# Enclosed dry-ice cleaning cell with two six-axis arms

**Who and why**
- Depots that rent out handheld equipment clean each returned unit by hand. They want it done automatically, without water or solvent.
- Volume: 5 cells a year.

**Work**
- Units of 150 x 42 x 80 mm, up to 1.2 kg, cleaned on every face.
- 250 units an hour.
- Later models 110 to 220 mm wide must pass the infeed after a hand adjustment without tools.
- One conveyor in and one out, on the same side, belts 850 to 1,100 mm high. They hold 50 N and 100 N of units.

**Arms**
- 7 kg payload each, on an ISO 9409-1-50-4-M6 flange.
- Our own workshop must be able to repair them, down to single motors and bearings.

**Site**
- Floor space 2.5 x 4.2 m with doors shut, ice supply included; 3.0 m headroom.
- Under 900 kg in all.
- Supply 3 x 200 V, 20 A; rated input 3.7 kW.
- Compressed air at 6 bar, up to 600 m³/h.
- Extraction duct of 315 mm and a floor drain are present.
- Ice at -79 °C, grit and melt water inside.

**Safety**
- Reach distances to ISO 13857.
- Nobody can get at a moving arm in automatic running; operators can see the work.
- Blast gas is drawn off, and the blast stops at 0.5 % CO2 where the operators stand.

**Cost**
- Aim: 180,000 euros a cell, with no more than 15,000 euros of tooling in total.

---

**What the jet asks for**

I start with the jet, because it loads everything else. An 8 mm nozzle at 6 bar passes about 0.083 kg/s of air, or 250 m³/h. At some 480 m/s that pushes with 40 N. Two nozzles take 500 m³/h, inside the 600 available.

Either an arm carries the nozzle round the unit, or it carries the unit under a fixed nozzle. A moving nozzle drags a 40 mm insulated hose over six joints. The unit weighs 12 N and needs no hose, so the nozzles stay fixed. They hang from a roof beam and blow down into a tray, and the work passes 80 mm below them.

Fingers always hide part of a unit. The left arm grips the top 20 mm and cleans the lower half: two 20 mm bands right round, then the far edge. It hands the unit over in mid-air to the right arm, which does the other half and lays it on the outfeed. Two round stands are there for changes of grip.

The gripper closes with 180 N. On rubber with friction 0.5, two faces hold 180 N against 52 N of jet and weight. When the jet strikes an end of the unit, it twists the unit between the fingers with 40 N x 60 mm, and the weight adds 12 N x 30 mm: 2.8 N m in all. One central pad would resist that poorly, so each finger has two pads 56 mm apart, which hold 180 N x 28 mm = 5.0 N m.

**Arms that we can repair**

The arms stand 1,170 mm apart. The farthest taught point, over the outfeed, lies 618 mm from an arm's first axis. Links of 330 and 343 mm and a 50 mm offset reach 723.

At full stretch, 7 kg at the flange loads J2 with 69 N x 0.753 m = 52 N m, and I estimate the links at as much again. J2 gives 113 N m lasting: a 600 W motor, a 20 to 25 tooth belt and an 80 to 1 strain wave reducer. For J3 I estimate 46 N m against 61. At J5, the jet on the unit's far edge asks 40 N x 0.212 m = 8.5 N m, plus a few for the gripper's weight, against 19. J4 sees much the same, with the same 19. J6 needs 40 N x 75 mm = 3 N m against 12. J1 lifts nothing; its 71 N m only accelerates the arm.

A motor in line with its reducer would make J2 135 + 46 = 181 mm long. I lay the motor beside the reducer, joined by a toothed belt, and it fits across a shoulder 136 mm wide. In shoulder and upper arm, belts lie under the left covers and cables under the right; the forearm has a belt on each side.

A link hung on one side needs fewer parts. But most of J1's 127 N m peak reaches the next bearings as a tilting moment, and J2's reducer allows 156 and J3's only 91. So J2, J3 and J5 are forks, with a ball bearing on a trunnion opposite the reducer. J3's reducer input turns at 6,930 rpm (520°/s x 80), more than the 6,500 that grease allows at its size, so that unit runs in oil. The smaller J4 and J5 units reach 7,330 rpm in grease, which their maker must confirm.

Motor leads and air lines run inside, through hollow shafts and trunnions, away from ice; only the gripper's lines come out, over J5 and at the tool. Acetal liners keep them off the spinning shafts. The wrist's liner also seals the mitre gears' grease. Plugs in the base and an in-line plug in the elbow let the J1 and J4 belts come off without pulling the harness out.

**What ten arms a year allow**

Both arms use the same pieces, so each pattern yields ten castings a year. The tooling limit rules out dies. The six links are sand-cast in A356 with 1.5° of draft, then milled at the joint faces and painted. Milling them from solid would waste most of the block. The domed covers are printed in PA12 powder and painted, which needs no mould. Trunnions and liners are turned, and motor plates are laser-cut steel. Motors, reducers, belts, bearings and grippers are bought.

**A cabinet without fixtures**

A welded frame would be stiffer, but it needs a fixture and machining afterwards. At five a year I take slotted aluminium profile, sawn and drilled in jigs: 80 mm for the base's legs and beams, 40 and 30 mm elsewhere. Its slots also carry the panes, doors and conveyors. Two bent hoops form the corner posts and rise to 2,455 mm.

Each arm stands on a 20 mm steel plate across two 80 mm beams, whose middles lie 240 mm apart. J2's 178 N m peak becomes a couple of 740 N on them. The plate gives the M10 screws 15 mm of thread and takes the locating pins.

Windows and door panes are 3 mm clear PET. Controllers and switchgear sit below the deck, behind foam seals, cable glands and a drip roof. Each arm's well drains to the floor. The debris tray lifts out and lies on 25 mm of foam, which keeps the cold off the deck.

**Lanes, mouths and gas**

On the infeed, a single wide belt would leave no room for a gate from below. Two 12 mm belts carry the unit by its ends, and gate and pick stop stand between them. A crank turns two left- and right-hand screws, which move both rails together; the guides open from 96 to 244 mm. The outfeed is a plain 300 mm belt. With 100 N of units and 18 N of belt at friction 0.3, it needs 35 N x 21.5 mm = 0.8 N m, and its gearmotor gives 3.

Clear hoods and a trough close the belts to tunnels. A hood alone would leave its mouth 142 mm high, and the 850 mm distance of ISO 13857 applies to openings up to 120 mm. So a lip of 8 mm PET is bonded into each mouth once its hood is screwed on, 100 mm over the belts, which an 80 mm unit clears by 20. At the infeed up to 144 mm beside the lane would be open to the trough, so that lip also comes down on both sides and leaves 76 mm at most. The mouths lie 485 mm before the cabinet. At the pick, the wrist's centre is 919 mm behind the mouth and the forearm's end reaches about 65 mm forward of it, so 854 mm remain. Even if the controllers' limit trips right there, the arms have only 4 mm to stop in before they come nearer than 850 mm.

The fan should draw 1,200 m³/h through a loaded filter, against some 520 of air and gas from the nozzles. Air then flows in at both mouths. Four spring-shot locks hold the side doors until both arms are without torque and the blast air is vented.

**Building and opening it**

The base comes first, with controllers and switchgear. Then come arm plates and deck, and each arm from its base upward. Conveyors follow, then hoops, roof, nozzles and filter, and last the panes, doors, hoods and hoses. For service, a rear panel that no cable passes opens the switchgear, and the elbow's top cover gives access to the J4 belt.

**Check against the brief**

- Every face clean: to be tested. The passes cover the unit on paper.
- 250 an hour: to be tested. My planned moves add up to about 12 s a unit, against 14.4 allowed.
- Infeed width: met, 96 to 244 mm.
- Belt height: met, 965 mm, both on one side.
- Belt loads: met, by the torque above; on the infeed each motor drives half the load, 25 N. At friction 0.3 under the belt, and 0.5 over it while the gate holds the units, that needs 20 N x 17.5 mm = 0.35 N m, and the motor gives 1.
- Payload: not shown yet. By calculation, 7 kg centred at the flange at full stretch load J2, the tightest, with about 104 of 113 N m. At full speed it is to be tested. Flange: met; bolt circle, rim and the 31.5 mm centring bore follow the standard. The heads of the tool flange's screws, on a 34 mm circle, would break the bore's wall, so bore and M6 threads lie in a second plate over them, 7 mm thick. That takes a little over 1 N m of J2's margin, which rests on my estimate of the links, so they must be weighed before the 7 kg count as met, and made lighter if, with that plate, they ask more than 61 N m of J2.
- Workshop repair: met for motors, belts and ball bearings, though the trunnion bearings are bonded and need a puller. Missed for the crossed roller bearings, which are changed with their reducers. A question for the buyer: may a whole reducer be the spare part there?
- Floor space: met, about 2.05 x 3.75 m with hoses and feeder. Height: met, about 2.7 m over the hoses.
- Mass: I put it at 680 kg. A tally of the pieces comes nearer 780, so the first cell must be weighed; both are under 900.
- Input of 3.7 kW: to be measured. The bought units' ratings add up to 3.9 kVA; the supply gives 6.9. On paper that may be over the 3.7, so the controllers' maker must state their input in kW, and if the sum stays over, their drives' power must be limited.
- Air: met, about 500 m³/h. Duct: met, 315 mm. Ice, grit and melt water: to be tested.
- ISO 13857: met for the size of the mouths. With their lips they are 100 mm high over the belts, and the infeed's is at most 76 mm wide beside the lane and 102 mm high under it. At no setting does anything round of over 115 mm pass, against the 120 mm up to which 850 mm is enough. The distance itself is open: the arms' overrun must be measured, and the hoods made longer by whatever it exceeds 4 mm.
- Access: met at the doors, which are locked; at the mouths it hangs on that overrun. View: met, by clear panes.
- Gas: one monitor, under the outfeed, stops the blast at 0.5 %. Whether it also speaks for the infeed, and the airflow with a loaded filter, are to be tested.
- Cost: not costed, and neither is the tooling. Before release the cell must be priced against the 180,000 euros, and patterns, core boxes and drilling jigs against the 15,000. Profile, sand casting, printed covers and shared arm parts serve it.

Some weak spots stay open. The harness twists 128° in 360 mm at J3 and 190° in 540 mm at J4, close to the leads' 360° a metre, so both slack loops need more length. Shoulder and upper arm pass little more than 1 mm apart at the ends of J2's travel, and sand castings vary by more. The shoulder's gap must be widened or that travel cut, and the first castings need checking. The fingers take work 40 to 51 mm thick, and other work needs other fingers. Noise at the open mouths is not yet assessed, and I don't accept that: jets at 6 bar can harm the hearing of whoever loads the belts. Before release the noise at the first cell's mouths must be measured, and until that shows it to be harmless, everybody beside the cell wears ear protectors.

design.py (build123d, millimetres) builds the pieces and their assembly, and ends with product, the parts list, where each made piece names the folder of its shop programs. Its other words: bodies: what moves as one, the first standing still; joins: how the copies of a body hold; joints: a tree, each at 0 in the pose drawn; stops: copies that meet at the end of a range; loops: pins that close a linkage; couples: gears, screws, belts and cables; cables: drawn only; order: each copy with the way it comes from, and how far; show: about six seconds of the product at work; beside: lies by the product; carries: the load of its use; yearly: how many are made in a year; spec: the ratings, loads, sizes and flows of such a product; drives: what moves each axis; tools: tool points with their payload; tolerances: datums, sizes and fits that matter, by piece. Part 1 of 7:

FILE: design.py
"""Automatic dry-ice cleaning cell: two six-axis arms in a profile cabinet, with an infeed and an outfeed conveyor."""

import math
from bisect import bisect
from collections import defaultdict, namedtuple
from contextlib import contextmanager
from functools import cache
from itertools import accumulate

from build123d import *


X, Y, Z = Vector(1, 0, 0), Vector(0, 1, 0), Vector(0, 0, 1)
SIDES = (-1, 1)
UP = (Align.CENTER, Align.CENTER, Align.MIN)
PITCH = {3: 0.5, 4: 0.7, 5: 0.8, 6: 1, 8: 1.25, 10: 1.5, 12: 1.75, 16: 2, 40: 1.5}  # ISO 261, coarse; 40: cable glands
TAP_DRILL = {3: 2.5, 4: 3.3, 5: 4.2, 6: 5, 8: 6.8, 10: 8.5, 12: 10.2, 16: 14}
CLEAR = {3: 3.4, 4: 4.5, 5: 5.5, 6: 6.6, 8: 9, 10: 11}  # ISO 273, medium
CAP_HEAD = {3: 5.5, 4: 7, 5: 8.5, 6: 10, 8: 13, 10: 16}  # ISO 4762
COUNTERBORE = {3: 6.5, 4: 8, 5: 10, 6: 11, 8: 14}
HEX_KEY = {3: 2.5, 4: 3, 5: 4, 6: 5, 8: 6, 10: 8}
DRILL_POINT = 118
LEAD_IN = 0.4
PRESS = 0.008  # of a journal in its bearing: k5 to m5
LARGE_LEAD, SMALL_LEAD, TOOL_LINE, SENSOR_LEAD = 7, 5.5, 3.2, 3  # hybrid leads of the 400 and 600 W motors, and of the 150 W ones
DRAFT = math.tan(math.radians(1.5))

# ---------------------------------------------------------------- features

# kind: drill (through), blind (ends in the drill's point), tap (through), blind tap, ream, blind ream, pocket (flat floor), seat (H7, with a lead-in), sink (90 degrees)
Cut = namedtuple("Cut", "kind at way d depth")


def cuts(kind, points, way, d, depth):
    return [Cut(kind, Vector(p), Vector(way), d, depth) for p in points]


def bored(points, way, screw, depth, sunk):
    """Clearance holes with a counterbore for a cap screw."""
    return cuts("drill", points, way, CLEAR[screw], depth) + cuts("pocket", points, way, COUNTERBORE[screw], sunk)


def drilled_depth(cut):
    return cut.depth + (3 * PITCH[cut.d] if cut.kind == "blind tap" else 1.5 * (cut.kind == "blind ream"))


def on(point, z=Z, x=None):
    """A place at a point, with its own z along z."""
    z = Vector(z)
    return Plane(Vector(point), x_dir=x or (Y if abs(z.normalized().X) > 0.9 else X), z_dir=z).location


def around(diameter, count, start=0):
    return [(diameter / 2 * math.cos(a), diameter / 2 * math.sin(a)) for a in (math.radians(start + 360 * k / count) for k in range(count))]


def corners(x, y):
    return [(i * x, j * y) for i in SIDES for j in SIDES]


def spots(place, points, z=0):
    return [(place * Pos(x, y, z)).position for x, y in points]


def turned(points):
    """The solid that an outline of (radius, z) sweeps about z."""
    return Solid.revolve(Face(Wire.make_polygon([(r, 0, z) for r, z in points])), 360, Axis.Z)


def rod(start, way, d, length):
    return Solid.make_cylinder(d / 2, length, Plane(Vector(start), z_dir=way))


def block(xs, ys, zs):
    return Solid.make_box(*(abs(b - a) for a, b in (xs, ys, zs)), Plane((min(xs), min(ys), min(zs))))


def machine(features):
    """Takes holes and seats out of the part that is being built."""
    for kind in dict.fromkeys(c.kind for c in features):
        tools = []
        for c in (c for c in features if c.kind == kind):
            r = c.d / 2
            side = [(r, 0), (r, c.depth), (0, c.depth)]
            if "blind" in kind:
                core = TAP_DRILL[c.d] / 2 if kind == "blind tap" else r - 0.1 * (kind == "blind ream")
                side = side[:2] + [(core, c.depth), (core, drilled_depth(c))] * (core < r) + [(0,
                    drilled_depth(c) + core / math.tan(math.radians(DRILL_POINT / 2)))]
            if kind == "seat":
                side = [(r + LEAD_IN, 0), (r, LEAD_IN)] + side[1:]
            if kind == "sink":
                side = [(r, 0), (0, r)]
            tools.append(on(c.at, c.way) * turned([(0, 0)] + side))
        add(tools, mode=Mode.SUBTRACT)


def outline(circles, inset=0.0, z=0.0):
    """A closed line, anticlockwise round circles (x, y, radius) and along their tangents; a negative radius is a hollow bend."""
    rings = [(Vector(x, y, z), r - inset) for x, y, r in circles]
    normals = []
    for (a, ra), (b, rb) in zip(rings, rings[1:] + rings[:1]):
        turn = math.atan2(b.Y - a.Y, b.X - a.X) - math.acos((ra - rb) / (b - a).length)
        normals.append(turn)
    edges = []
    for k, (centre, r) in enumerate(rings):
        first, last = normals[k - 1], normals[k]
        sweep = (last - first) % math.tau if r > 0 else -((first - last) % math.tau)
        p, m, q = (centre + Vector(math.cos(t), math.sin(t)) * r for t in (first, first + sweep / 2, last))
        ahead, r_ahead = rings[(k + 1) % len(rings)]
        edges += [Edge.make_three_point_arc(p, m, q), Edge.make_line(q, ahead + Vector(math.cos(last), math.sin(last)) * r_ahead)]
    return Wire(edges)


def rounded_box(x0, x1, y0, y1, r):
    return [(x1 - r, y0 + r, r), (x1 - r, y1 - r, r), (x0 + r, y1 - r, r), (x0 + r, y0 + r, r)]


def slab(circles, z0, z1, inset=0.0):
    return Solid.extrude(Face(outline(circles, inset, z0)), Z * (z1 - z0))


def tapered(circles, heights, datum=0):
    """An outline with foundry draft on both sides of z = 0; it has its own size at the height datum."""
    return Solid.make_loft([outline(circles, (abs(z) - datum) * DRAFT, z) for z in heights], ruled=True)


# ---------------------------------------------------------------- flowing skins


def section(s, low, high, width, n, slope):
    """A rounded section at s: low to high in the parting, width to each side of it. n: 2 an ellipse, 6 nearly square."""
    middle, half, edges = (low + high) / 2, (high - low) / 2, []
    lean = min(slope * width, 0.6 * half)
    turns = [k * math.pi / 400 for k in range(401)]
    rise = [abs(math.sin(t)) ** (2 / n) if 0 < k < 400 else 0 for k, t in enumerate(turns)]
    for reach in (width, -width):
        fine = [Vector(s, middle + (half - lean * r) * math.copysign(abs(math.cos(t)) ** (2 / n), math.cos(t)), reach * r) for t, r in zip(turns, rise)]
        run = [0, *accumulate((b - a).length for a, b in zip(fine, fine[1:]))]
        marks = [(bisect(run, t := run[-1] * k / 12) - 1, t) for k in range(1, 12)]
        points = [fine[0], *(fine[i] + (fine[i + 1] - fine[i]) * ((t - run[i]) / (run[i + 1] - run[i])) for i, t in marks), fine[-1]]
        ways = [Vector(0, -lean, way * reach).normalized() * (run[-1] / 12) for way in (1, -1)]
        edges.append(Edge.make_spline(points, ways, parameters=list(range(13)), scale=False))
    return Wire(edges)


def barrel(row, depth):
    """Rows that round off an end about an axis square to the parting."""
    s, low, high, width, n = row
    middle = (low + high) / 2
    return [(s + depth * (1 - math.sqrt(1 - f * f)), middle + (low - middle) * f, middle + (high - middle) * f, width * (1 - 1.3 * (1 - f) ** 4), n)
            for f in (0.12, 0.2, 0.3, 0.4, 0.5, 0.6, 0.7, 0.8, 0.87, 0.93, 0.97, 0.99, 1)]


def even(rows):
    """Rows at even steps, on curves that pass through the given ones without overshoot."""
    steps = [math.hypot(b[0] - a[0], max(abs(v - u) for u, v in zip(a[1:4], b[1:4]))) for a, b in zip(rows, rows[1:])]
    rates = [[(v - u) / h for u, v in zip(a, b)] for a, b, h in zip(rows, rows[1:], steps)]
    slopes = [rates[0], *([2 * p * q / (p + q) if p * q > 0 else 0 for p, q in zip(a, b)] for a, b in zip(rates, rates[1:])), rates[-1]]
    out, count = [], min(max(round(sum(steps) / 15), 20), 40)
    for i in range(count):
        s, k = i * sum(steps) / (count - 1), 0
        while k < len(steps) - 1 and s > steps[k]:
            s, k = s - steps[k], k + 1
        t, h = s / steps[k], steps[k]
        out.append([(1 + 2 * t) * (1 - t) ** 2 * a + t * (1 - t) ** 2 * h * p + t * t * (3 - 2 * t) * b + t * t * (t - 1) * h * q
                    for a, b, p, q in zip(rows[k], rows[k + 1], slopes[k], slopes[k + 1])])
    return out


Skin = namedtuple("Skin", "plane start end rows")  # start, end: depth of a round end, or 0; rows: (along, low, high, half width, fullness)
ALONG_Z, ALONG_X = Plane((0, 0, 0), x_dir=Z, z_dir=Y), Plane.XZ


@cache
def flowing(skin, wall=0):
    """A smooth solid through a skin's rows, with draft away from y = 0; with a wall, the room inside it."""
    rows = list(skin.rows)
    if wall:
        pairs = [(rows[max(k - 1, 0)], rows[min(k + 1, len(rows) - 1)]) for k in range(len(rows))]
        rows = [(r[0], *(r[i] + way * wall * math.hypot(1, (b[i] - a[i]) / (b[0] - a[0])) for i, way in ((1, 1), (2, -1), (3, -1))), r[4])
                for r, (a, b) in zip(rows, pairs)]
    if skin.start:
        rows = barrel((rows[0][0] + wall, *rows[0][1:]), skin.start - wall) + rows[1:]
    if skin.end:
        rows = rows[:-1] + barrel((rows[-1][0] - wall, *rows[-1][1:]), wall - skin.end)[::-1]
    rows = even(rows)
    pairs = [(rows[max(k - 1, 0)], rows[min(k + 1, len(rows) - 1)]) for k in range(len(rows))]
    steep = [min(math.hypot(1, max(abs(b[1] - a[1]), abs(b[2] - a[2])) / (b[0] - a[0])), 4) for a, b in pairs]
    return Solid.make_loft([skin.plane * section(*r, DRAFT * s) for r, s in zip(rows, steep)])


def dome(circles, height, wall=0.0):
    """A cushion on an outline: upright at the rim and rounding over into its crown."""
    least, wires = min(r for _, _, r in circles if r > 0), []
    for rise, draw in ((0, 0), (0.22, 0.006), (0.43, 0.03), (0.62, 0.08), (0.78, 0.16), (0.9, 0.29), (0.97, 0.46), (1, 0.66)):
        inset = draw * (least - wall)
        wires.append(outline([(x, y, (r - wall) * (1 - draw) if r > 0 else r - wall - inset) for x, y, r in circles], z=rise * (height - wall)))
    return Solid.make_loft(wires)


# ---------------------------------------------------------------- parts list and order of assembly

PIECES, PLACES, BODIES = {}, defaultdict(list), defaultdict(list, frame=[])
JOINS, JOINTS, LOOPS, COUPLES, DRIVES, STOPS, CABLES, TOOLS, ORDER = [], [], [], [], [], [], [], [], [[]]


def threads_of(features):
    return [{"male": False, "d": c.d, "pitch": PITCH[c.d], "from": tuple(c.at), "to": tuple(c.at + c.way * c.depth)} for c in features if "tap" in c.kind]


def stud(d, start, end):
    return {"male": True, "d": d, "pitch": PITCH[d], "from": start, "to": end}


def made(name, material, finish, features=(), **more):
    PIECES[name] = {"folder": name.lower().replace(" ", "_"), "material": material, "finish": finish, "threads": threads_of(features), **more}


def bought(name, sold_as, material, finish, grams, features=(), studs=(), **more):
    PIECES[name] = {"bought": sold_as, "material": material, "finish": finish, "grams": grams, "threads": threads_of(features) + list(studs), **more}


def placed(name, shape):
    return [shape.moved(place) for place in PLACES[name]]


class Site:
    """A body of the product, and the frame in which its pieces are placed."""

    def __init__(self, frame=Location(), body="frame"):
        self.frame, self.body = frame, body

    def at(self, place, body=None):
        return Site(self.frame * place, body or self.body)

    def point(self, p):
        return (self.frame * Pos(Vector(p))).position

    def way(self, v):
        return self.point(v) - self.frame.position

    def copy(self, name, place=Location()):
        PLACES[name].append(self.frame * place)
        BODIES[self.body].append(f"{name}-{len(PLACES[name])}")
        return BODIES[self.body][-1]

    def step(self, copies, way=Z, travel=40, **more):
        ORDER[-1].append({"put": list(copies), "from": tuple(self.way(way)), "travel": travel, **more})

    def put(self, name, place=Location(), way=Z, travel=40):
        copy = self.copy(name, place)
        self.step([copy], way, travel)
        return copy

    def put_all(self, name, places, way=Z, travel=40):
        copies = [self.copy(name, place) for place in places]
        self.step(copies, way, travel)
        return copies

    def screws(self, d, length, points, way=Z, head="Cap", clear=15):
        """Screws whose heads bear at the points and look along way."""
        name = f"{head} screw M{d}x{length}"
        PIECES.setdefault(name, {"bought": f"{SCREW_STANDARD[head]} M{d}x{length}"})
        return self.put_all(name, [on(p, way) for p in points], way, length + clear)

    @contextmanager
    def bench(self, way=Z, travel=60):
        """What is put inside this block is built aside, and comes in as one."""
        ORDER.append([])
        yield
        steps = ORDER.pop()
        name = "with " + next(s["put"][0] for s in steps if "put" in s).lstrip("@")
        ORDER[-1].append({"group": name, "steps": steps})
        self.step(["@" + name], way, travel)

    def joint(self, name, place=Location(), axis=Z, kind="hinge", **more):
        """A new body that moves on this one."""
        JOINTS.append({"name": name, "type": kind, "on": self.body, "moves": name, "at": tuple(self.point(place.position)),
                       "axis": tuple(self.way(axis)), **more})
        return self.at(place, name)


def from_afar(*moves):
    """Gives the last step its whole way in: further moves, from its place outward."""
    step = ORDER[-1][-1]
    step["path"] = [tuple(Vector(step.pop("from")) * step.pop("travel")), *map(tuple, moves)]


def straight_runs(way):
    points = [site.point(p) for site, p, *_ in way]
    return points, [(b - a).normalized() for a, b in zip(points, points[1:])]


def cable(d, finish, way):
    """A cable along straight runs between the corners (site, point), or (site, point, radius of the bend)."""
    points, runs = straight_runs(way)
    through = [[way[0][0].body, points[0], runs[0]]]
    for (site, _, *radius), p, u, v in zip(way[1:], points[1:], runs, runs[1:]):
        reach = max(2, max([3.1 * d, *radius]) * math.tan(math.radians(u.get_angle(v) / 2)))
        through += [[site.body, p - u * reach, u], [site.body, p + v * reach, v]] if u.get_angle(v) > 1 else [[site.body, p, u]]
    through.append([way[-1][0].body, points[-1], runs[-1]])
    CABLES.append({"d": d, "finish": finish, "through": [[body, [round(v, 2) for v in p], [round(v, 4) for v in t]] for body, p, t in through]})


def in_bundle(trunk, lane):
    """The corners of one lead, which lies off a flat bundle's middle by lane: across it, and over it.

    trunk: (site, point, radius of the bend), and where the bundle twists on the way there, the way across it as it arrives.
    """
    points, runs = straight_runs(trunk)
    way, flat = [], None
    for (site, _, radius, *twisted), p, u, v in zip(trunk, points, runs[:1] + runs, runs + runs[-1:]):
        flat = u.cross(site.way(twisted[0])).cross(u).normalized() if twisted else flat
        aside, bend = flat * lane[0] + u.cross(flat) * lane[1], u.get_angle(v)
        inward = aside.dot((v - u * u.dot(v)).normalized()) if bend > 1 else 0
        way.append((site, Site(site.frame.inverse()).point(p + aside - u * (aside.dot(v) / (1 + u.dot(v)))), radius - inward))
        flat = flat.rotate(Axis((0, 0, 0), u.cross(v)), bend) if bend > 1 else flat
    return way


# ---------------------------------------------------------------- standard parts

SCREW_STANDARD = {"Cap": "ISO4762", "Button": "ISO7380", "Countersunk": "ISO10642", "Set": "ISO4026"}
BEARINGS = {688: (8, 16, 5, 4), 6001: (12, 28, 8, 21), 6807: (35, 47, 7, 29), 6810: (50, 65, 7, 52), 6812: (60, 78, 10, 105)}  # bore, outside, width, grams


def screw(d, length, head, key):
    with BuildPart() as part:
        add(turned([(0, -length), (0.4 * d, -length), (d / 2, 0.1 * d - length), *head, (0, head[-1][1])]))
        with BuildSketch(Plane.XY.offset(head[-1][1])):
            RegularPolygon(key / 2, 6, major_radius=False)
        extrude(amount=-0.4 * d, mode=Mode.SUBTRACT)
    return part.part


def make_cap_screw(d, length):
    return screw(d, length, [(d / 2, 0), (CAP_HEAD[d] / 2, 0), (CAP_HEAD[d] / 2, d)], HEX_KEY[d])


def make_button_screw(d, length):
    r = {3: 5.7, 4: 7.6, 5: 9.5, 6: 10.5}[d] / 2
    return screw(d, length, [(d / 2, 0), (r, 0), (r, 0.1 * d), (0.8 * r, 0.36 * d), (0.48 * r, 0.55 * d)], {3: 2, 4: 2.5, 5: 3, 6: 4}[d])


def make_countersunk_screw(d, length):
    return screw(d, length, [(d / 2, -0.62 * d), (1.12 * d, 0)], {4: 2.5, 5: 3, 6: 4}[d])


def make_set_screw(d, length):
    return screw(d, length, [(d / 2, 0)], d / 2)


def make_dowel(d, length):
    with BuildPart() as pin:
        Cylinder(d / 2, length, align=UP)
        chamfer(pin.edges().filter_by(GeomType.CIRCLE), 0.1 * d)
    return pin.part


DIAMOND_PIN, DIAMOND_HEAD, DIAMOND = (6, 16), 7, (4.6, 7.6)  # across and long; what stands out of its hole; the diagonals of the head's flats
PIN_POSITION = 0.05  # the zone of a locating pin's hole


def make_diamond_pin():
    """Its shank is round. Its head bears only on two lands, which look along y, and has room along x."""
    (d, length), (x, y) = DIAMOND_PIN, (v / 2 for v in DIAMOND)
    with BuildPart() as pin:
        add(make_dowel(d, length))
        with BuildSketch(Plane.XY.offset(length - DIAMOND_HEAD)):
            Circle(d)
            Polygon((x, 0), (0, y), (-x, 0), (0, -y), align=None, mode=Mode.SUBTRACT)
        extrude(amount=DIAMOND_HEAD, mode=Mode.SUBTRACT)
    return pin.part


Key = namedtuple("Key", "wide high sunk long")
KEYS = {8: Key(2, 2, 1.2, 8), 12: Key(4, 4, 2.5, 20), 14: Key(5, 5, 3, 10),  # DIN 6885 A, by the shaft
        18: Key(2, 2, 1.2, 8), 22: Key(2, 2, 1.2, 8), 35: Key(5, 3, 1.9, 10)}  # low ones in the hollow shafts


def make_key(wide, high, long):
    with BuildPart() as key:
        with BuildSketch():
            SlotOverall(long, wide)
        extrude(amount=high)
    return key.part


def key_bed(shaft, z):
    """The middle of a keyway's floor, on the side of a shaft that looks along -x."""
    return on((KEYS[shaft].sunk - shaft / 2, 0, z), -X, Z)


def keyway(shaft, z, long=None):
    k = KEYS[shaft]
    end, r = ((long or k.long) - k.wide) / 2 + 0.02, k.wide / 2
    return key_bed(shaft, z) * slab([(-end, 0, r), (end, 0, r)], 0, k.high)


def hub_keyway(bore, zs):
    k = KEYS[bore]
    return block((k.sunk - k.high - 0.2 - bore / 2, 0), (-k.wide / 2 - 0.01, k.wide / 2 + 0.01), zs)


def fit_key(site, shaft, z, long=None):
    k = KEYS[shaft]
    size = f"{k.wide}x{k.high}x{long or k.long}"
    bought(f"Key {size}", f"parallel key DIN 6885 A {size}", "steel C45", "bright steel", round(0.007 * k.wide * k.high * (long or k.long), 1))
    return site.put(f"Key {size}", key_bed(shaft, z), -X, 6)


def ring(bore, outside, width):
    with BuildPart() as part:
        Cylinder(outside / 2, width, align=UP)
        Hole(bore / 2)
    return part.part


def make_inner_ring(number):
    bore, outside, width, _ = BEARINGS[number]
    return ring(bore, bore + 0.32 * (outside - bore), width)


def make_outer_ring(number):
    """With the balls and seals, which lie back from the faces."""
    bore, outside, width, _ = BEARINGS[number]
    near, far = (bore + 0.32 * (outside - bore)) / 2 + 0.04, (outside - 0.3 * (outside - bore)) / 2
    with BuildPart() as part:
        add(turned([(near, 0.3), (far, 0.3), (far, 0), (outside / 2, 0), (outside / 2, width), (far, width), (far, width - 0.3), (near, width - 0.3)]))
    return part.part


def bearing(number, place, inner, outer):
    """The two rings of a sealed ball bearing, on their two sites; place is in the frame that both share."""
    bore, outside, width, grams = BEARINGS[number]
    for part, share in (("inner", 0.35), ("outer", 0.65)):
        bought(f"Bearing {number} {part} ring", f"sealed ball bearing {number}, {bore} x {outside} x {width}", "bearing steel", "bright steel",
               round(share * grams, 1))
    return inner.copy(f"Bearing {number} inner ring", place), outer.copy(f"Bearing {number} outer ring", place)


def make_standoff(d, length):
    with BuildPart() as post:
        with BuildSketch():
            RegularPolygon(CAP_HEAD[d] / 2, 6, major_radius=False)
        extrude(amount=length)
        add(rod((0, 0, 0), -Z, d, 1.5 * d))
        machine(cuts("tap", [(0, 0, length)], -Z, d, min(length - 1, 2.5 * d)))
    return post.part


def standoffs(site, d, length, points, way):
    name = f"Standoff M{d}x{length}"
    bought(name, f"hexagon standoff M{d} x {length}, male and female", "steel", "zinc steel", round(0.016 * d * d * length, 1),
           cuts("tap", [(0, 0, length)], -Z, d, min(length - 1, 2.5 * d)), [stud(d, (0, 0, 0), (0, 0, -1.5 * d))])
    return site.put_all(name, [on(p, way) for p in points], way, 20)


Grommet = namedtuple("Grommet", "kind hole bore panel rim barb lip")
GROMMETS = {"Hose grommet": Grommet("push-in rubber grommet", 16, 12, 1.5, 21, 17.2, 2)}


def make_grommet(name):
    """z = 0 lies on the panel's outside."""
    g = GROMMETS[name]
    with BuildPart() as grommet:
        bore, hole, tip = g.bore / 2, g.hole / 2, -g.panel - g.lip
        add(turned([(bore, tip), (hole - 0.5, tip), (g.barb / 2, -g.panel), (hole, -g.panel), (hole, 0), (g.rim / 2, 0), (g.rim / 2, g.lip), (bore, g.lip)]))
    return grommet.part


def fit_grommet(site, name, panel, at, way):
    g = GROMMETS[name]
    bought(name, f"{g.kind} for a {g.hole} mm hole, {g.hole} x {g.bore}, {g.panel} mm panel", "rubber", "black rubber", round(0.004 * g.hole**2, 1),
           flexible=True)
    JOINS.append([site.put(name, on(at, way), way, 20), panel, "snap"])


# ---------------------------------------------------------------- the arm: axes and skin
# Each link is drawn with x forward, y to its left and z up, in the arm's upright pose.

J2_OUT, J2_UP, UPPER_ARM, ELBOW_UP, FOREARM, FLANGE_OUT = 50, 345, 330, 45, 340, 73
POSE_J1, POSE_J2, POSE_J3 = 43, -45, {"left": 48, "right": 45}
CAST_WALL = 5
FAR = 500  # beyond any link

BASE_TOP, BASE_FOOT, BASE_BACK, BASE_BOLTS = 168, 16, -149, 160
BASE_PLAN = [(0, 0, 78), (-132, 38, 18), (-132, -38, 18)]
BASE_MOUTH = [(0, 0, 62), (-112, 34, 12), (-112, -34, 12)]
BASE_ROOM = [(0, 0, 72), (-128, 38, 12), (-128, -38, 12)]
BASE_SOLE = [(80, -80, 16), (80, 80, 16), (-80, 80, 16), (-136, 42, 18), (-136, -42, 18), (-80, -80, 16)]
J1_PLATE = 18

SHOULDER_FOOT, SHOULDER_FLOOR, SHOULDER_FORK, SHOULDER_SIDE = 188, 200, 49, 68
SHOULDER_SKIN = Skin(ALONG_Z, 0, 59, ((182, -62, 62, 62, 2), (194, -67, 70, 82, 2.6), (210, -68, 79, 110, 3.8), (240, -68, 80, 122, 4), (272, -66, 78, 125, 4),
                                      (300, -48, 95, 125, 4), (326, -30, 108, 125, 4), (J2_UP + 59, -22, 111, 125, 4)))
SHOULDER_GAP = [(J2_OUT, J2_UP, 61), (31, 261.5, -24), (123, 220, 12), (123, 415, 12), (-85, 415, 12), (-85, 314, 12), (-1, 292, -10)]

BARREL_SIDE, BARREL_FLAT, UPPER_FORK, UPPER_SIDE, UPPER_CROTCH = 47, 88, 48, 63, 218
UPPER_SKIN = Skin(ALONG_Z, 57, 48, ((-57, -58, 58, 64, 5), (30, -53, 52, 54, 4.5), (62, -47, 42, 50, 4), (84, -48, 37, 62, 4), (106, -58, 37, 94, 4),
    (135, -61, 37, 106, 4),
                                    (230, -55, 43, 110, 4), (UPPER_ARM + 48, -50, 50, 110, 4)))
UPPER_GAP = rounded_box(-75, 75, UPPER_CROTCH, UPPER_ARM + 65, 10)

ELBOW_SIDE, ELBOW_FRONT, J4_PLATE = 46, 80, 10
ELBOW_SKIN = Skin(ALONG_X, 16, 0, ((-70, -16, 88, 56, 4), (-42, -39, 92, 56, 4), (-18, -54, 93, 55, 4), (10, -57, 93, 54, 4), (45, -48, 93, 51, 4.4),
    (70, -32, 93, 48, 5), (86, -26, 93, 47, 5)))
ELBOW_WAIST = 4  # more wall where the underside climbs steeply to the rear

FOREARM_ROOT, FOREARM_FORK, FOREARM_SIDE, FOREARM_CROTCH = 91.5, 37.5, 48, 268
FOREARM_SKIN = Skin(ALONG_X, 0, 41, ((86, -46, 46, 45, 2.6), (104, -47, 47, 53, 3), (130, -48, 48, 70, 3.8), (170, -48, 48, 82, 4), (260, -45, 45, 86, 4),
    (FOREARM + 41, -42.5, 42.5, 86, 4)))
FOREARM_GAP = rounded_box(FOREARM_CROTCH, FOREARM + 60, -62, 62, 10)

WRIST_SIDE, WRIST_FRONT = 36, 46
WRIST_SKIN = Skin(ALONG_X, 35, 0, ((-35, -36, 36, 54, 4), (16, -36, 36, 48, 3.6), (32, -36, 36, 39, 2.8), (44, -36.5, 36.5, 36, 2.2),
    (54, -36.5, 36.5, 36, 2.1)))


def across(solid):
    """Lays a solid drawn on x and y, and raised along z, onto a link's side: its y becomes the link's z."""
    return Plane.XZ * solid


def between(half, xs=(-FAR, FAR), zs=(-FAR, FAR)):
    return block(xs, (-half, half), zs)


@cache
def gap(circles, half):
    return across(tapered(circles, (-half, 0, half), half))


# ---------------------------------------------------------------- the arm: bought drive units

# The reducers have the gears, crossed roller bearings, lengths and ratings of catalogue units: of the high-torque series at J1, J2 and J3 (46, 46 and 38 long),
# of the flat series at J4 and J5 (26.5 long), and of the standard one at J6 (37 long). Their flanges and input shafts are turned to the arm maker's order.
Reducer = namedtuple("Reducer", "size flange thick bolts screw body output out_bolts out_count out_screw reach lid shaft bore hub end grams ratio lasting peak tilt")
SIZE_25, SIZE_20, SIZE_17 = (25, 104, 8, 95, 4, 84, 66, 56, 16, 5), (20, 84, 7, 76, 4, 66, 52, 44, 12, 4), (17, 70, 5, 62, 3, 54, 40, 34, 12, 3)
REDUCERS = {  # z = 0 is the flange's seat and the output lies reach below it; the input shaft has its key at hub and ends at end; grams of housing, output and input; torques in N m
    "J1": Reducer(*SIZE_25, 23, 15, 35, 29, 30.5, 37, (1020, 230, 250), 50, 72, 127, 258),
    "J2": Reducer(*SIZE_25, 35, 3, 14, 0, 18.5, 25, (890, 350, 260), 80, 113, 178, 156),
    "J3": Reducer(*SIZE_20, 27, 4, 14, 0, 18.5, 25, (570, 220, 190), 80, 61, 96, 91),
    "J4": Reducer(*SIZE_17, 14.5, 7, 22, 18, 17.5, 23, (310, 75, 75), 80, 19, 29, 64),
    "J5": Reducer(*SIZE_17, 20, 1.5, 8, 0, 12, 17, (280, 110, 70), 80, 19, 29, 64),
    "J6": Reducer(*SIZE_17, 15, 17, 18, 14, 27, 32, (450, 75, 75), 30, 12, 16, 64),
}
PILOT, RUNNING_GAP = 3, 1  # how deep an output sits in its link, and how far the housing stays off that link
Motor = namedtuple("Motor", "frame pilot bolts screw flange shaft reach key stator brake length torque grams")
MOTORS = {  # by watts; z = 0 is the flange's face, the shaft looks up
    600: Motor(60, 50, 70, 4, 6, 14, 25, 20, 85, 111, 135, 1.91, 2100),
    400: Motor(60, 50, 70, 4, 6, 14, 25, 20, 62, 88, 112, 1.27, 1500),
    150: Motor(40, 30, 46, 3, 5, 8, 16, 10, 44, 64, 80, 0.48, 620),
}
Belt = namedtuple("Belt", "pitch width teeth first second")  # teeth of the belt, of the driven pulley and of the driving one
BELTS = {"J1": Belt(5, 9, 51, 32, 20), "J2": Belt(5, 9, 65, 25, 20), "J3": Belt(5, 9, 101, 30, 32),
         "J4": Belt(3, 6, 63, 34, 40), "J5": Belt(3, 6, 110, 28, 32), "J6": Belt(3, 6, 141, 30, 24), "Width": Belt(5, 9, 170, 20, 20)}
PULLEY_WIDTH = {5: 13, 3: 9}
SHAFT_FLAT, SET_SCREW = 0.5, 3
MITRE_MODULE, MITRE_TEETH, MITRE_FACE, MITRE_HUB = 1.25, 24, 6, 26
MITRES = {"Wrist mitre gear": (18, 28.5, 19, 24), "Cross mitre gear": (8, 29, 0, 23)}  # bore, back face, start of the bore and middle of the key, from the apex
GRIPPER, JAW, JAW_STROKE, JAW_OUT, JAW_FORCE = (24, 56, 30), (12, 14, 6), 6, 17, 180


def flange_bolts(joint):
    return around(REDUCERS[joint].bolts, 8, 22.5)


def output_bolts(joint):
    r = REDUCERS[joint]
    return around(r.out_bolts, r.out_count, 180 / r.out_count)


def cover_threads(joint):
    r = REDUCERS[joint]
    return cuts("tap", spots(Location(), around(r.bolts, 4), r.thick), -Z, r.screw, r.thick)


def output_threads(joint):
    r = REDUCERS[joint]
    return cuts("tap", spots(Location(), output_bolts(joint), -r.reach), Z, r.out_screw, 2 * r.out_screw + 1)


def make_reducer_housing(joint):
    r = REDUCERS[joint]
    well, nose = r.output / 2 + 0.3, PILOT + RUNNING_GAP - r.reach
    with BuildPart() as case:
        add(turned([(well, nose), (r.body / 2 - 0.6, nose), (r.body / 2, nose + 0.6), (r.body / 2, 0), (r.flange / 2, 0), (r.flange / 2, r.thick),
                    (r.body / 2, r.thick),
                    (r.body / 2, r.thick + r.lid), (r.shaft / 2 + 0.04, r.thick + r.lid), (r.shaft / 2 + 0.04, r.thick - 1), (well, r.thick - 1)]))
        machine(cuts("drill", spots(Location(), flange_bolts(joint)), Z, CLEAR[r.screw], r.thick) + cover_threads(joint))
    return case.part


def make_reducer_output(joint):
    """Inner ring of the crossed roller bearing, with the flexspline's cup."""
    r = REDUCERS[joint]
    hub, rim, top = r.shaft / 2 + 0.04, r.output / 2, r.thick - 1.3
    with BuildPart() as cup:
        add(turned([(hub, -r.reach), (rim - 0.4, -r.reach), (rim, 0.4 - r.reach), (rim, top), (rim - 2, top), (rim - 2, 2 * r.out_screw + 2 - r.reach),
                    (hub, 2 * r.out_screw + 2 - r.reach)]))
        machine(output_threads(joint))
    return cup.part


def make_reducer_input(joint):
    """The wave generator's shaft; it is hollow where the harness passes."""
    r = REDUCERS[joint]
    with BuildPart() as shaft:
        with Locations((0, 0, 1 - r.reach)):
            Cylinder(r.shaft / 2, r.end + r.reach - 1, align=UP)
        with Locations((0, 0, -3)):
            Cylinder(r.output / 2 - 2.2, r.thick + 1.5, align=UP)
        if r.bore:
            Hole(r.bore / 2)
        add(keyway(r.shaft, r.hub), mode=Mode.SUBTRACT)
    return shaft.part


def motor_bolts(watts):
    return around(MOTORS[watts].bolts, 4, 45)[:: 1 if MOTORS[watts].frame > 40 else 2]


def motor_casing(m, top, bottom, bore):
    with BuildPart() as case:
        with BuildSketch(Plane.XY.offset(-top)):
            Rectangle(m.frame, m.frame)
            Rectangle(m.bolts - CAP_HEAD[m.screw] - 1, m.bolts - CAP_HEAD[m.screw] - 1, rotation=45, mode=Mode.INTERSECT)
            Circle(bore / 2, mode=Mode.SUBTRACT)
        extrude(amount=top - bottom)
    return case.part


def winding_lead(m):
    """The windings' way back to the socket."""
    return rod((-0.3 * m.frame, 0, -m.stator), -Z, 0.08 * m.frame, m.length - m.stator)


def make_motor_stator(watts):
    m = MOTORS[watts]
    with BuildPart() as case:
        with BuildSketch():
            RectangleRounded(m.frame, m.frame, m.frame / 7)
        extrude(amount=-m.flange)
        Cylinder(m.pilot / 2, 2.5, align=UP)
        Hole(m.shaft / 2 + 0.04)
        add(motor_casing(m, m.flange, m.stator, 0.55 * m.frame))
        add(winding_lead(m))
        machine(cuts("drill", spots(Location(), motor_bolts(watts)), -Z, CLEAR[m.screw], m.flange))
    return case.part


def motor_key(m):
    """Its middle, over the flange's face."""
    return m.reach - 1 - m.key / 2


def make_motor_rotor(watts):
    m = MOTORS[watts]
    with BuildPart() as rotor:
        add(rod((0, 0, m.reach), -Z, m.shaft, m.reach + m.brake + 6))
        add(rod((0, 0, -m.flange - 0.3), -Z, 0.55 * m.frame - 1, m.stator - m.flange - 0.6))
        add(keyway(m.shaft, motor_key(m), m.key), mode=Mode.SUBTRACT)
    return rotor.part


def make_motor_brake(watts):
    m = MOTORS[watts]
    with BuildPart() as brake:
        add(motor_casing(m, m.stator, m.brake, m.shaft + 0.08))
        add(winding_lead(m), mode=Mode.SUBTRACT)
    return brake.part


def motor_socket(watts, at_side):
    """Where a motor's one lead plugs in, with z looking out: at the side or at the rear of its encoder."""
    m = MOTORS[watts]
    return on((m.frame / 2 - 3, 0, -(m.brake + m.length) / 2), X) if at_side else on((-0.3 * m.frame, 0, -m.length), -Z)


def make_motor_encoder(watts, at_side):
    m, socket = MOTORS[watts], motor_socket(watts, at_side)
    with BuildPart() as cap:
        add(rod((0, 0, -m.brake), -Z, m.frame - 4, m.length - m.brake))
        fillet(cap.edges().sort_by(Axis.Z)[0], 2)
        add(socket * block((-m.frame, m.frame), (-m.frame, m.frame), (-6, 10)), mode=Mode.SUBTRACT)
        add(socket * rod((0, 0, 0), -Z, 14, 6))
        add(rod((0, 0, -m.brake), -Z, m.shaft + 1, 7), mode=Mode.SUBTRACT)
        with PolarLocations(0, 1 if m.frame > 40 else 4):  # the small motor's cap turns, to face its socket any way
            add(winding_lead(m), mode=Mode.SUBTRACT)
    return cap.part


def pitch_radius(pitch, teeth):
    return teeth * pitch / math.tau


def belt_span(belt):
    """The distance between the pulleys' axes."""
    r1, r2 = pitch_radius(belt.pitch, belt.first), pitch_radius(belt.pitch, belt.second)
    free = belt.pitch * belt.teeth - math.pi * (r1 + r2)
    return (free + math.sqrt(free**2 - 8 * (r1 - r2) ** 2)) / 4


def on_belt(belt, s, h=0.0):
    """The point s along the loop, clockwise from the top of the first pulley, and h outside the pitch line."""
    r1, r2, span = pitch_radius(belt.pitch, belt.first), pitch_radius(belt.pitch, belt.second), belt_span(belt)
    a = math.asin((r1 - r2) / span)
    run, wrap = span * math.cos(a), r2 * (math.pi - 2 * a)
    if s < run:
        return Vector((r1 + h) * math.sin(a) + s * math.cos(a), (r1 + h) * math.cos(a) - s * math.sin(a))
    if s < run + wrap:
        t = math.pi / 2 - a - (s - run) / r2
        return Vector(span + (r2 + h) * math.cos(t), (r2 + h) * math.sin(t))
    s -= run + wrap
    if s < run:
        return Vector(span + (r2 + h) * math.sin(a) - s * math.cos(a), -(r2 + h) * math.cos(a) - s * math.sin(a))
    t = a - math.pi / 2 - (s - run) / r1
    return Vector((r1 + h) * math.cos(t), (r1 + h) * math.sin(t))


def make_timing_belt(name):
    belt = BELTS[name]
    p = belt.pitch
    tooth = [(-0.28, -0.114), (-0.15, -0.49), (0.15, -0.49), (0.28, -0.114)]
    inside = [on_belt(belt, (k + 0.5 + u) * p, h * p) for k in range(belt.teeth) for u, h in tooth]
    back = outline([(0, 0, pitch_radius(p, belt.first)), (belt_span(belt), 0, pitch_radius(p, belt.second))], -0.23 * p)
    with BuildPart() as part:
        extrude(Face(back, [Wire.make_polygon(inside)]), amount=belt.width / 2, both=True)
    return part.part


def make_pulley(pitch, teeth, bore, flanges):
    """HTD, centred on z = 0, with a set screw in the groove that looks along x. One with a single flange is open upward, for the belt to slide on."""
    r, width = pitch_radius(pitch, teeth) - 0.114 * pitch, PULLEY_WIDTH[pitch]
    with BuildPart() as pulley:
        with BuildSketch():
            Circle(r)
            with PolarLocations(r - 0.11 * pitch, teeth):
                Circle(0.34 * pitch, mode=Mode.SUBTRACT)
        extrude(amount=width / 2, both=True)
        with Locations(*[(0, 0, side * (width / 2 - 0.5)) for side in SIDES[:flanges]]):
            Cylinder(r + 0.45 * pitch, 1)
        Hole(bore / 2)
        if bore in KEYS:
            add(hub_keyway(bore, (-width, width)), mode=Mode.SUBTRACT)
        machine(cuts("tap", [(r, 0, 0)], -X, SET_SCREW, r))
    return pulley.part


def make_mitre_gear(name):
    """Straight teeth; the cone's apex is the origin."""
    bore, back, start, screw_at = MITRES[name]
    m, r, slant = MITRE_MODULE, MITRE_MODULE * MITRE_TEETH / 2, math.sqrt(0.5)
    small = 1 - MITRE_FACE * slant / r
    flank = [(-1.5, 0.98), (-1.0, 0.98), (-0.5, 0.905), (0, 0.755), (0.5, 0.565), (1, 0.335)]  # height over the pitch cone, half thickness, in modules
    heel = [Vector(r + h * m * slant, side * t * m, r - h * m * slant) for side in SIDES for h, t in flank[::side]]
    root, way = (r - 1.25 * m * slant, r + 1.25 * m * slant), (REDUCERS["J6"].bore if start else bore) / 2
    with BuildPart() as gear:
        add(turned([(way, root[1] * small + 1), (root[0] * small - 1, root[1] * small + 1), (root[0] * small, root[1] * small), root,
                    (MITRE_HUB / 2, root[1] + root[0] - MITRE_HUB / 2),
                    (MITRE_HUB / 2, back - 1), (bore / 2 + 1.3, back - 1), (bore / 2 + 1.3, back), (way, back)]))
        tooth = Solid.make_loft([Wire.make_polygon([p * k for p in heel]) for k in (0.995, small + 0.005)], ruled=True)
        with PolarLocations(0, MITRE_TEETH):
            add(tooth)
        machine(cuts("drill", [(0, 0, start)], Z, bore, back) + cuts("tap", [(MITRE_HUB / 2, 0, screw_at)], -X, SET_SCREW, MITRE_HUB / 2))
        add(hub_keyway(bore, (start, back)), mode=Mode.SUBTRACT)
    return gear.part


GRIPPER_CUTS = cuts("tap", [(0, side * 20, 0) for side in SIDES], Z, 4, 9)
JAW_CUTS = cuts("tap", [(0, 0, JAW[2])], -Z, 4, 9)
JAW_SENSOR, JAW_SENSOR_UP, JAW_SENSOR_SCREW, TOOL_FITTING = (7, 22, 12), 15, 6, (9, 3)  # the sensor lies on the gripper's side
JAW_SENSOR_CUTS = cuts("tap", [(-GRIPPER[0] / 2, JAW_SENSOR_SCREW, JAW_SENSOR_UP)], X, 3, 6)
JAW_TONGUE = [(-3, 0), (-3, -3), (-6, -3), (-6, -7), (6, -7), (6, -3), (3, -3), (3, 0)]


def make_gripper_body():
    wide, long, high = GRIPPER
    with BuildPart() as body:
        with BuildSketch():
            RectangleRounded(wide, long, 3)
        extrude(amount=high)
        for side in SIDES:
            with BuildSketch(Plane.XZ.offset(side * (JAW_OUT - JAW_STROKE / 2))):
                Polygon(*[(x + math.copysign(0.05, x), high + z + {0: 0, -3: 0.05, -7: -0.05}[z]) for x, z in JAW_TONGUE], align=None)
            extrude(amount=(JAW[1] + JAW_STROKE) / 2, both=True, mode=Mode.SUBTRACT)
        add(rod((0, 0, 0), -Z, *TOOL_FITTING))  # twin push-in fitting for the tool lines
        machine(GRIPPER_CUTS + JAW_SENSOR_CUTS)
    return body.part


def make_jaw_sensor():
    """It lies on x = 0, and reads the magnet in the gripper's piston."""
    thick, long, high = JAW_SENSOR
    with BuildPart() as sensor:
        with BuildSketch(Plane.YZ):
            RectangleRounded(long, high, 2)
            with Locations((JAW_SENSOR_SCREW, 0)):
                Circle(CLEAR[3] / 2, mode=Mode.SUBTRACT)
        extrude(amount=-thick)
    return sensor.part


def make_gripper_jaw():
    with BuildPart() as jaw:
        with BuildSketch(Plane.XZ):
            Polygon(*[(x, z or 0.1) for x, z in JAW_TONGUE], align=None)
        extrude(amount=JAW[1] / 2, both=True)
        add(block((-JAW[0] / 2, JAW[0] / 2), (-JAW[1] / 2, JAW[1] / 2), (0.1, JAW[2])))
        machine(JAW_CUTS)
    return jaw.part


PLUG_FLANGE, PLUG_BODY, PLUG_LONG, PLUG_BOLTS = 43, 38, 46, corners(17.5, 17.5)  # shell size 24


def make_arm_socket():
    """Flanged circular connector with its plug; z = 0 lies on the plate's outside."""
    with BuildPart() as socket:
        with BuildSketch():
            RectangleRounded(PLUG_FLANGE, PLUG_FLANGE, 3)
            with Locations(*PLUG_BOLTS):
                Circle(CLEAR[3] / 2, mode=Mode.SUBTRACT)
        extrude(amount=3)
        add(turned([(0, -9), (PLUG_BODY / 2, -9), (PLUG_BODY / 2, 10), (21.5, 10), (21.5, 26), (17, 26), (17, 36), (14, PLUG_LONG),
                    (0, PLUG_LONG)]))
    return socket.part


TOOL_LANES = dict(zip(around(5.8, 3, 210), (TOOL_LINE, TOOL_LINE, SENSOR_LEAD)))  # the lines that shut and open the gripper, and its sensor's lead
LINE_GRIP = 0.2  # each hole of the grommet is so much under its line


def make_line_grommet():
    with BuildPart() as grommet:
        r, barb = NOSE_HOLE / 2, -CAST_WALL
        add(turned([(0, 0), (r - 3, 0), (r - 3, barb - 3), (r - 1, barb - 3), (r + 1.5, barb), (r, barb), (r, 0), (r + 2, 0), (r + 2, 1.5), (0, 1.5)]))
        add(rod((LINE_UP, 0, 0), -Z, 14, 4))
        for (aside, up), d in TOOL_LANES.items():
            with Locations((LINE_UP + up, aside)):
                Hole((d - LINE_GRIP) / 2)
    return grommet.part


WRIST_SEAL, LINER_RING = (13, 19, 3), (20, 1.5, 1.2)  # shaft, seat, width; the O-ring's inside, its cord, and the gap that squeezes it


def make_wrist_seal():
    """Its back lies on z = 0, and its lip toward the grease."""
    shaft, seat, wide = WRIST_SEAL
    near, far = shaft / 2, seat / 2 + 0.03
    with BuildPart() as seal:
        add(turned([(near + 0.4, 0), (far, 0), (far, wide), (far - 1, wide), (far - 1, 1), (near + 1, 1), (near + 0.7, wide - 0.4), (near - 0.1, wide - 0.8)]))
    return seal.part


def make_liner_ring():
    inside, cord, _ = LINER_RING
    with BuildPart() as o_ring:
        Torus((inside + cord) / 2, cord / 2)
    return o_ring.part


BASE_PLUGS, BASE_PLUGS_BOLT, BASE_PLUGS_OFF, PLUG_PITCH = (57, 20, 18), 25.5, 25, 7.5


def base_plug(k):
    """The top of one of the six motors' plugs."""
    return (k - 2.5) * PLUG_PITCH, BASE_PLUGS[1] / 2, BASE_PLUGS[2] / 2


def make_base_plugs():
    """Its foot lies on z = 0, and the plugs look along y."""
    wide, high, deep = BASE_PLUGS
    with BuildPart() as frame:
        add([block((-wide / 2, wide / 2), (-4, 4), (0, 3)), block((-22, 22), (-high / 2, 0), (0, deep))])
        add([block((x - PLUG_PITCH / 2 + 0.5, x + PLUG_PITCH / 2 - 0.5), (0, y), (4, deep)) for x, y, _ in map(base_plug, range(6))])
        machine(cuts("drill", [(s * BASE_PLUGS_BOLT, 0, 0) for s in SIDES], Z, CLEAR[3], 3))
    return frame.part


ELBOW_PLUG, ELBOW_PLUG_X, ELBOW_PLUG_BOLTS = (36, 26, 24), 26, [(x, 37.5) for x in (16, 36)]


def make_elbow_plug():
    """In the elbow's frame: both halves lie on J4's axis, and hang by a steel strap from the rim of the opening."""
    (long, wide, high), (x0, y), (x1, _) = ELBOW_PLUG, *ELBOW_PLUG_BOLTS
    case, strap, top = Plane.YZ * Pos(0, ELBOW_UP, ELBOW_PLUG_X), (x0 - 4, x1 + 4), ELBOW_TOP + 1.5
    with BuildPart() as plug:
        add([case * slab(sheet(wide, high, 3), *ends) for ends in ((-long / 2, -0.5), (0.5, long / 2))] + [case * slab(sheet(wide, high, 3), -1, 1, 1)])
        add([block(strap, (wide / 2 - 1, wide / 2 + 0.5), (ELBOW_UP, top)), block(strap, (wide / 2 - 1, y + 3), (ELBOW_TOP, top))])
        machine(cuts("drill", spots(Location(), ELBOW_PLUG_BOLTS, top), -Z, CLEAR[3], 1.5))
    return plug.part


CLIP_HIGH, CLIP_SCREW, CLIP_FOOT, CLIP_LOOP, TIE_BAND = 19, 18, 2.5, (24, 14), (4.8, 1.2)
ANCHOR_LOOP, ANCHOR_OUT, ANCHOR_AT = 12, 13, (253, 5)  # the last: x and z on the forearm's right wall
ANCHOR_CUTS = cuts("tap", [(0, 0, 0)], Z, 4, 5.5)


def make_harness_clip():
    """A saddle with its cable tie; it stands on z = 0, and the harness runs along y."""
    (wide, high), (band, thick) = CLIP_LOOP, TIE_BAND
    loop = [(side * (wide - high) / 2, CLIP_HIGH, high / 2) for side in SIDES]
    with BuildPart() as clip:
        add([block((-6, 6), (-5, 5), (0, CLIP_HIGH - high / 2 - thick / 2)), slab(rounded_box(-6, CLIP_SCREW + 5, -5, 5, 2), 0, CLIP_FOOT),
             across(slab(loop, -band / 2, band / 2, -thick))])
        add(across(slab(loop, -band, band)), mode=Mode.SUBTRACT)
        machine(cuts("drill", [(CLIP_SCREW, 0, 0)], Z, CLEAR[4], CLIP_FOOT))
    return clip.part


def make_harness_anchor():
    """A threaded tie mount with its cable tie; it stands on z = 0, and the leads run along y."""
    (band, thick), centre = TIE_BAND, (0, -TIE_BAND[0] / 2, ANCHOR_OUT)
    with BuildPart() as anchor:
        add([rod((0, 0, 0), Z, 9, ANCHOR_OUT - ANCHOR_LOOP / 2), rod(centre, Y, ANCHOR_LOOP + 2 * thick, band)])
        machine(cuts("drill", [centre], Y, ANCHOR_LOOP, band) + ANCHOR_CUTS)
    return anchor.part


# ---------------------------------------------------------------- the arm: where the drives sit

J2_BELT_ANGLE, J3_BELT_ANGLE = 234, 266  # from the joint to its motor, from x toward z
J1_STANDOFF, J4_STANDOFF = 40, 25
MOTOR_PLATES = {  # motor, thickness, slots along and across the belt
    "Base motor plate": (400, 4, corners(10, 37.5)), "Side motor plate": (400, 4, corners(37.5, 10)), "Small motor plate": (150, 3, [(0, -29), (0, 29)])}
TENSION = 2  # free length of the slots
Fork = namedtuple("Fork", "side barrel wall web bearing at belt_angle")  # half widths of the fork and of the link in it; that link's wall, and its web at the output
FORKS = {
    "J2": Fork(SHOULDER_SIDE, BARREL_SIDE, 11, 10, 6812, (J2_OUT, 0, J2_UP), J2_BELT_ANGLE),
    "J3": Fork(UPPER_SIDE, ELBOW_SIDE, 9, 8, 6810, (0, 0, UPPER_ARM), J3_BELT_ANGLE),
    "J5": Fork(FOREARM_SIDE, WRIST_SIDE, 8, 7, 6807, (FOREARM, 0, 0), 180),
}
# The crossed roller bearing alone places a link along its axis. The second bearing slips onto its trunnion and stays off the shoulder; it is bonded where it lies.
FLOAT, SLIP = 1, 0.03

# Zeroing: with the arm upright, a pin goes through trunnion and cheek into the link at J2, J3 and J5. J1 is counted from its stop, J4 is set by a
# straight edge on the milled sides of elbow and forearm, and J6 by the tool flange's dowel, square to the wrist's sides.
ZERO_ANGLE = 112.5
J1_RANGE, STOP_RADIUS, STOP_PIN, STOP_GROOVE = 170, 56, (8, 18), (10, 6)  # the shoulder's pin meets the end of the plate's groove 1 degree past the range
TRUNNION_BORE = {"J2": 50, "J3": 42, "J5": 13}
TRUNNION_BOLTS = slice(1, 8, 2)
GASKET, GASKET_FREE, COVER_WALL, WELL_LIP = 1, 1.2, 2.5, 1  # the last: the least wall between a screw's well and the cover's outside
Cover = namedtuple("Cover", "fork side circles height screw on_face on_flange")  # on_face, on_flange: screws into the casting, and into the joint's flange
SHOULDER_COVER = [(0, 0, 56.5), (26, -95.5, -38), (90, -68, 21), (106, 0, 47.5)]
COVERS = {  # about the joint's axis, with x toward its motor
    "Left shoulder cover": Cover("J2", 1, SHOULDER_COVER, 34, 4, [(48, -56), (94, -82), (62, 44.5)], [180, 270]),
    "Right shoulder cover": Cover("J2", -1, [(x, -y, r) for x, y, r in SHOULDER_COVER[::-1]], 34, 4, [(48, 56), (94, 82), (62, -44.5)], [180, 90]),
    "Upper arm cover": Cover("J3", 1, [(0, 0, 46.5), (199, 0, 44)], 32, 4, [(125, 38.5), (125, -38.5), (224, 28), (224, -28)], [180]),
    "Left forearm cover": Cover("J5", 1, [(0, 0, 39.5), (126, 0, 43)], 20, 3, [(75, 36), (75, -36), (163, 0)], [90, 180, 270]),
    "Right forearm cover": Cover("J5", -1, [(0, 0, 39.5), (178, 0, 43.5), (200, 0, 30), (178, 0, 43.5)], 20, 3, [(100, 36), (100, -36), (224, 0)],
        [90, 180, 270]),
}
HATCH, HATCH_LIP, HATCH_THICK = 68, 4, 2.5  # over the J1 output screws
NOSE_HOLE, LINE_UP = 44, 12
Liner = namedtuple("Liner", "tube bore length flange nose nose_high play")  # the flange lies captive between a reducer's output and the next link
LINER_FLANGE, LINER_PLAY = 3, 0.2
LINERS = {"J1 liner": Liner(28, 25, 64, 44, 32, 10, LINER_PLAY), "J4 liner": Liner(17, 15, 41, 27, 21, 9, LINER_PLAY),
          "Wrist liner": Liner(WRIST_SEAL[0], 11, 100, 24, 17, 7, LINER_RING[2])}  # the wrist's runs right through the gears' room, sealed at both ends
WRIST_BACK, WRIST_INSIDE, WRIST_NECK, FOREARM_WALL = -33, -28, 40, 7  # the wall that holds the liner's seal; the way from the gears to the J6 reducer
ELBOW_TOP, ELBOW_STEP, ELBOW_RIM = 78, 56, 10  # the face under the elbow's cover, its front end, and the metal below it
ELBOW_MOUTH, ELBOW_LID, ELBOW_BOLTS = rounded_box(-42, 48, -33, 33, 14), rounded_box(-55, ELBOW_STEP - 1, -43.5, 43.5, 5), [(x, s * 37) for x in (-46, 49) for s in SIDES]
ELBOW_HEADS = ELBOW_TOP + GASKET + 5


def face(fork, side):
    """A fork's side face at the joint's axis: z looks outward, x toward the motor."""
    f = FORKS[fork]
    a = math.radians(f.belt_angle)
    return on(Vector(f.at) + Y * side * f.side, Y * side, Vector(math.cos(a), 0, math.sin(a)))


def motor_seat(fork, side, belt):
    return face(fork, side) * Pos(belt_span(BELTS[belt]), 0)


def zero_hole(fork):
    return around(REDUCERS[fork].bolts, 1, ZERO_ANGLE)


def cheek_cuts(fork, side, cover, motor=None, plate=None):
    """The seat of a reducer or trunnion in one cheek, and the threads on that face."""
    f, place = FORKS[fork], face(fork, side)
    r, way = REDUCERS[fork], Y * -side
    cover = COVERS[cover]
    out = cuts("seat", [place.position], way, r.body, f.side - f.barrel)
    out += cuts("blind tap", spots(place, flange_bolts(fork)[slice(None) if side > 0 else TRUNNION_BOLTS]), way, r.screw,
                2.25 * r.screw if r.size > 17 else 6)
    out += cuts("blind tap", spots(place, cover.on_face), way, cover.screw, 2.75 * cover.screw)
    if side < 0:
        out += cuts("ream", spots(place, zero_hole(fork)), way, r.screw + 0.02, f.side - f.barrel - 1)
    if motor:
        out += cuts("blind tap", spots(motor_seat(fork, side, motor), MOTOR_PLATES[plate][2]), way, MOTORS[MOTOR_PLATES[plate][0]].screw, 10)
    return out


def output_face(fork):
    """How far to the left of a link's middle it lies on its reducer."""
    return FORKS[fork].side - REDUCERS[fork].reach


def barrel_cuts(fork):
    """Of the link between the cheeks: room for the reducer's nose, and the output's pilot and screws on its left; the bearing's seat on its right."""
    f = FORKS[fork]
    r, (_, outside, width, _) = REDUCERS[fork], BEARINGS[f.bearing]
    left, floor, right = Y * f.barrel, Y * (output_face(fork) + PILOT), Y * -f.barrel
    return (cuts("pocket", [left], -Y, r.body + 2 * RUNNING_GAP, (left - floor).Y) + cuts("seat", [floor], -Y, r.output, PILOT)
            + cuts("drill", spots(on(Y * output_face(fork), Y), output_bolts(fork)), -Y, CLEAR[r.out_screw], f.web + 1)
            + cuts("seat", [right], Y, outside - 0.015, width) + cuts("pocket", [right], Y, outside - 4, width + 2)
            + cuts("blind ream", spots(Pos(-Vector(f.at)) * face(fork, -1), zero_hole(fork), f.barrel - f.side), Y, r.screw + 0.02, r.screw + 1))


def output_boss(fork):
    """The metal that stands into a link's room round its reducer's nose."""
    r, level = REDUCERS[fork], output_face(fork)
    return [rod(Y * (level - FORKS[fork].web), Y, r.output + 2 * CAST_WALL, 60),
            rod(Y * (level + PILOT - CAST_WALL), Y, r.body + 2 * (RUNNING_GAP + CAST_WALL), 60)]


def window(place, circles):
    """A cored opening in a side face: an outline in the face's frame, moved to the link's x and z."""
    moved = [(p.X, p.Z, r) for (x, y, r) in circles for p in spots(place, [(x, y)])]
    return moved if Plane(place).z_dir.Y < 0 else moved[::-1]


def motor_window(fork, side, belt, frame, longer=0):
    return window(motor_seat(fork, side, belt), rounded_box(-frame / 2 - 2, frame / 2 + 2 + longer, -frame / 2 - 2, frame / 2 + 2, frame / 6))


def windows(name):
    """The cores of a casting's side windows, with their prints."""
    half, deep, openings = WINDOWS[name]
    return [across(tapered(circles, (-side * (half - deep), -side * (half + 22)), half)) for side, circles in openings]


PLUG_ROOM = 23  # the J6 motor goes in with its plug on; before that, the J5 motor is plugged in through the same window
WINDOWS = {  # half the link's width, how deep the cores reach in from its sides, and the openings
    "Shoulder": (SHOULDER_SIDE, 14, [(1, motor_window("J2", 1, "J2", 60)), (-1, motor_window("J2", -1, "J2", 60)), (-1, rounded_box(22, 50, 224, 262, 11))]),
    "Upper arm": (UPPER_SIDE, 22, [(1, motor_window("J3", 1, "J3", 60)), (-1, window(face("J3", -1), rounded_box(143, 230, -18, 18, 14)))]),
    "Forearm": (FOREARM_SIDE, 22, [(1, motor_window("J5", 1, "J5", 40)), (-1, motor_window("J5", -1, "J6", 40, PLUG_ROOM))]),
}

J1_SEAT = on((0, 0, BASE_TOP), -Z, -X)
J1_PLATE_BOLTS = [(38, -60), (38, 60), (-38, -65), (-38, 65), (-136, -42), (-136, 42)]
BASE_DOWELS, J1_PLATE_DOWELS, J4_PLATE_DOWELS = [(0, -88), (0, 88)], [(70, 0), (-137, 0)], [(28, -39), (28, 39)]
PORT = on((BASE_BACK, 0, 88), -X, Y)  # the connector plate's place
PORT_WINDOW, PORT_PLATE, PORT_BOLTS = rounded_box(-30, 30, -50, 50, 11), rounded_box(-41, 41, -62, 62, 5), corners(35, 55)
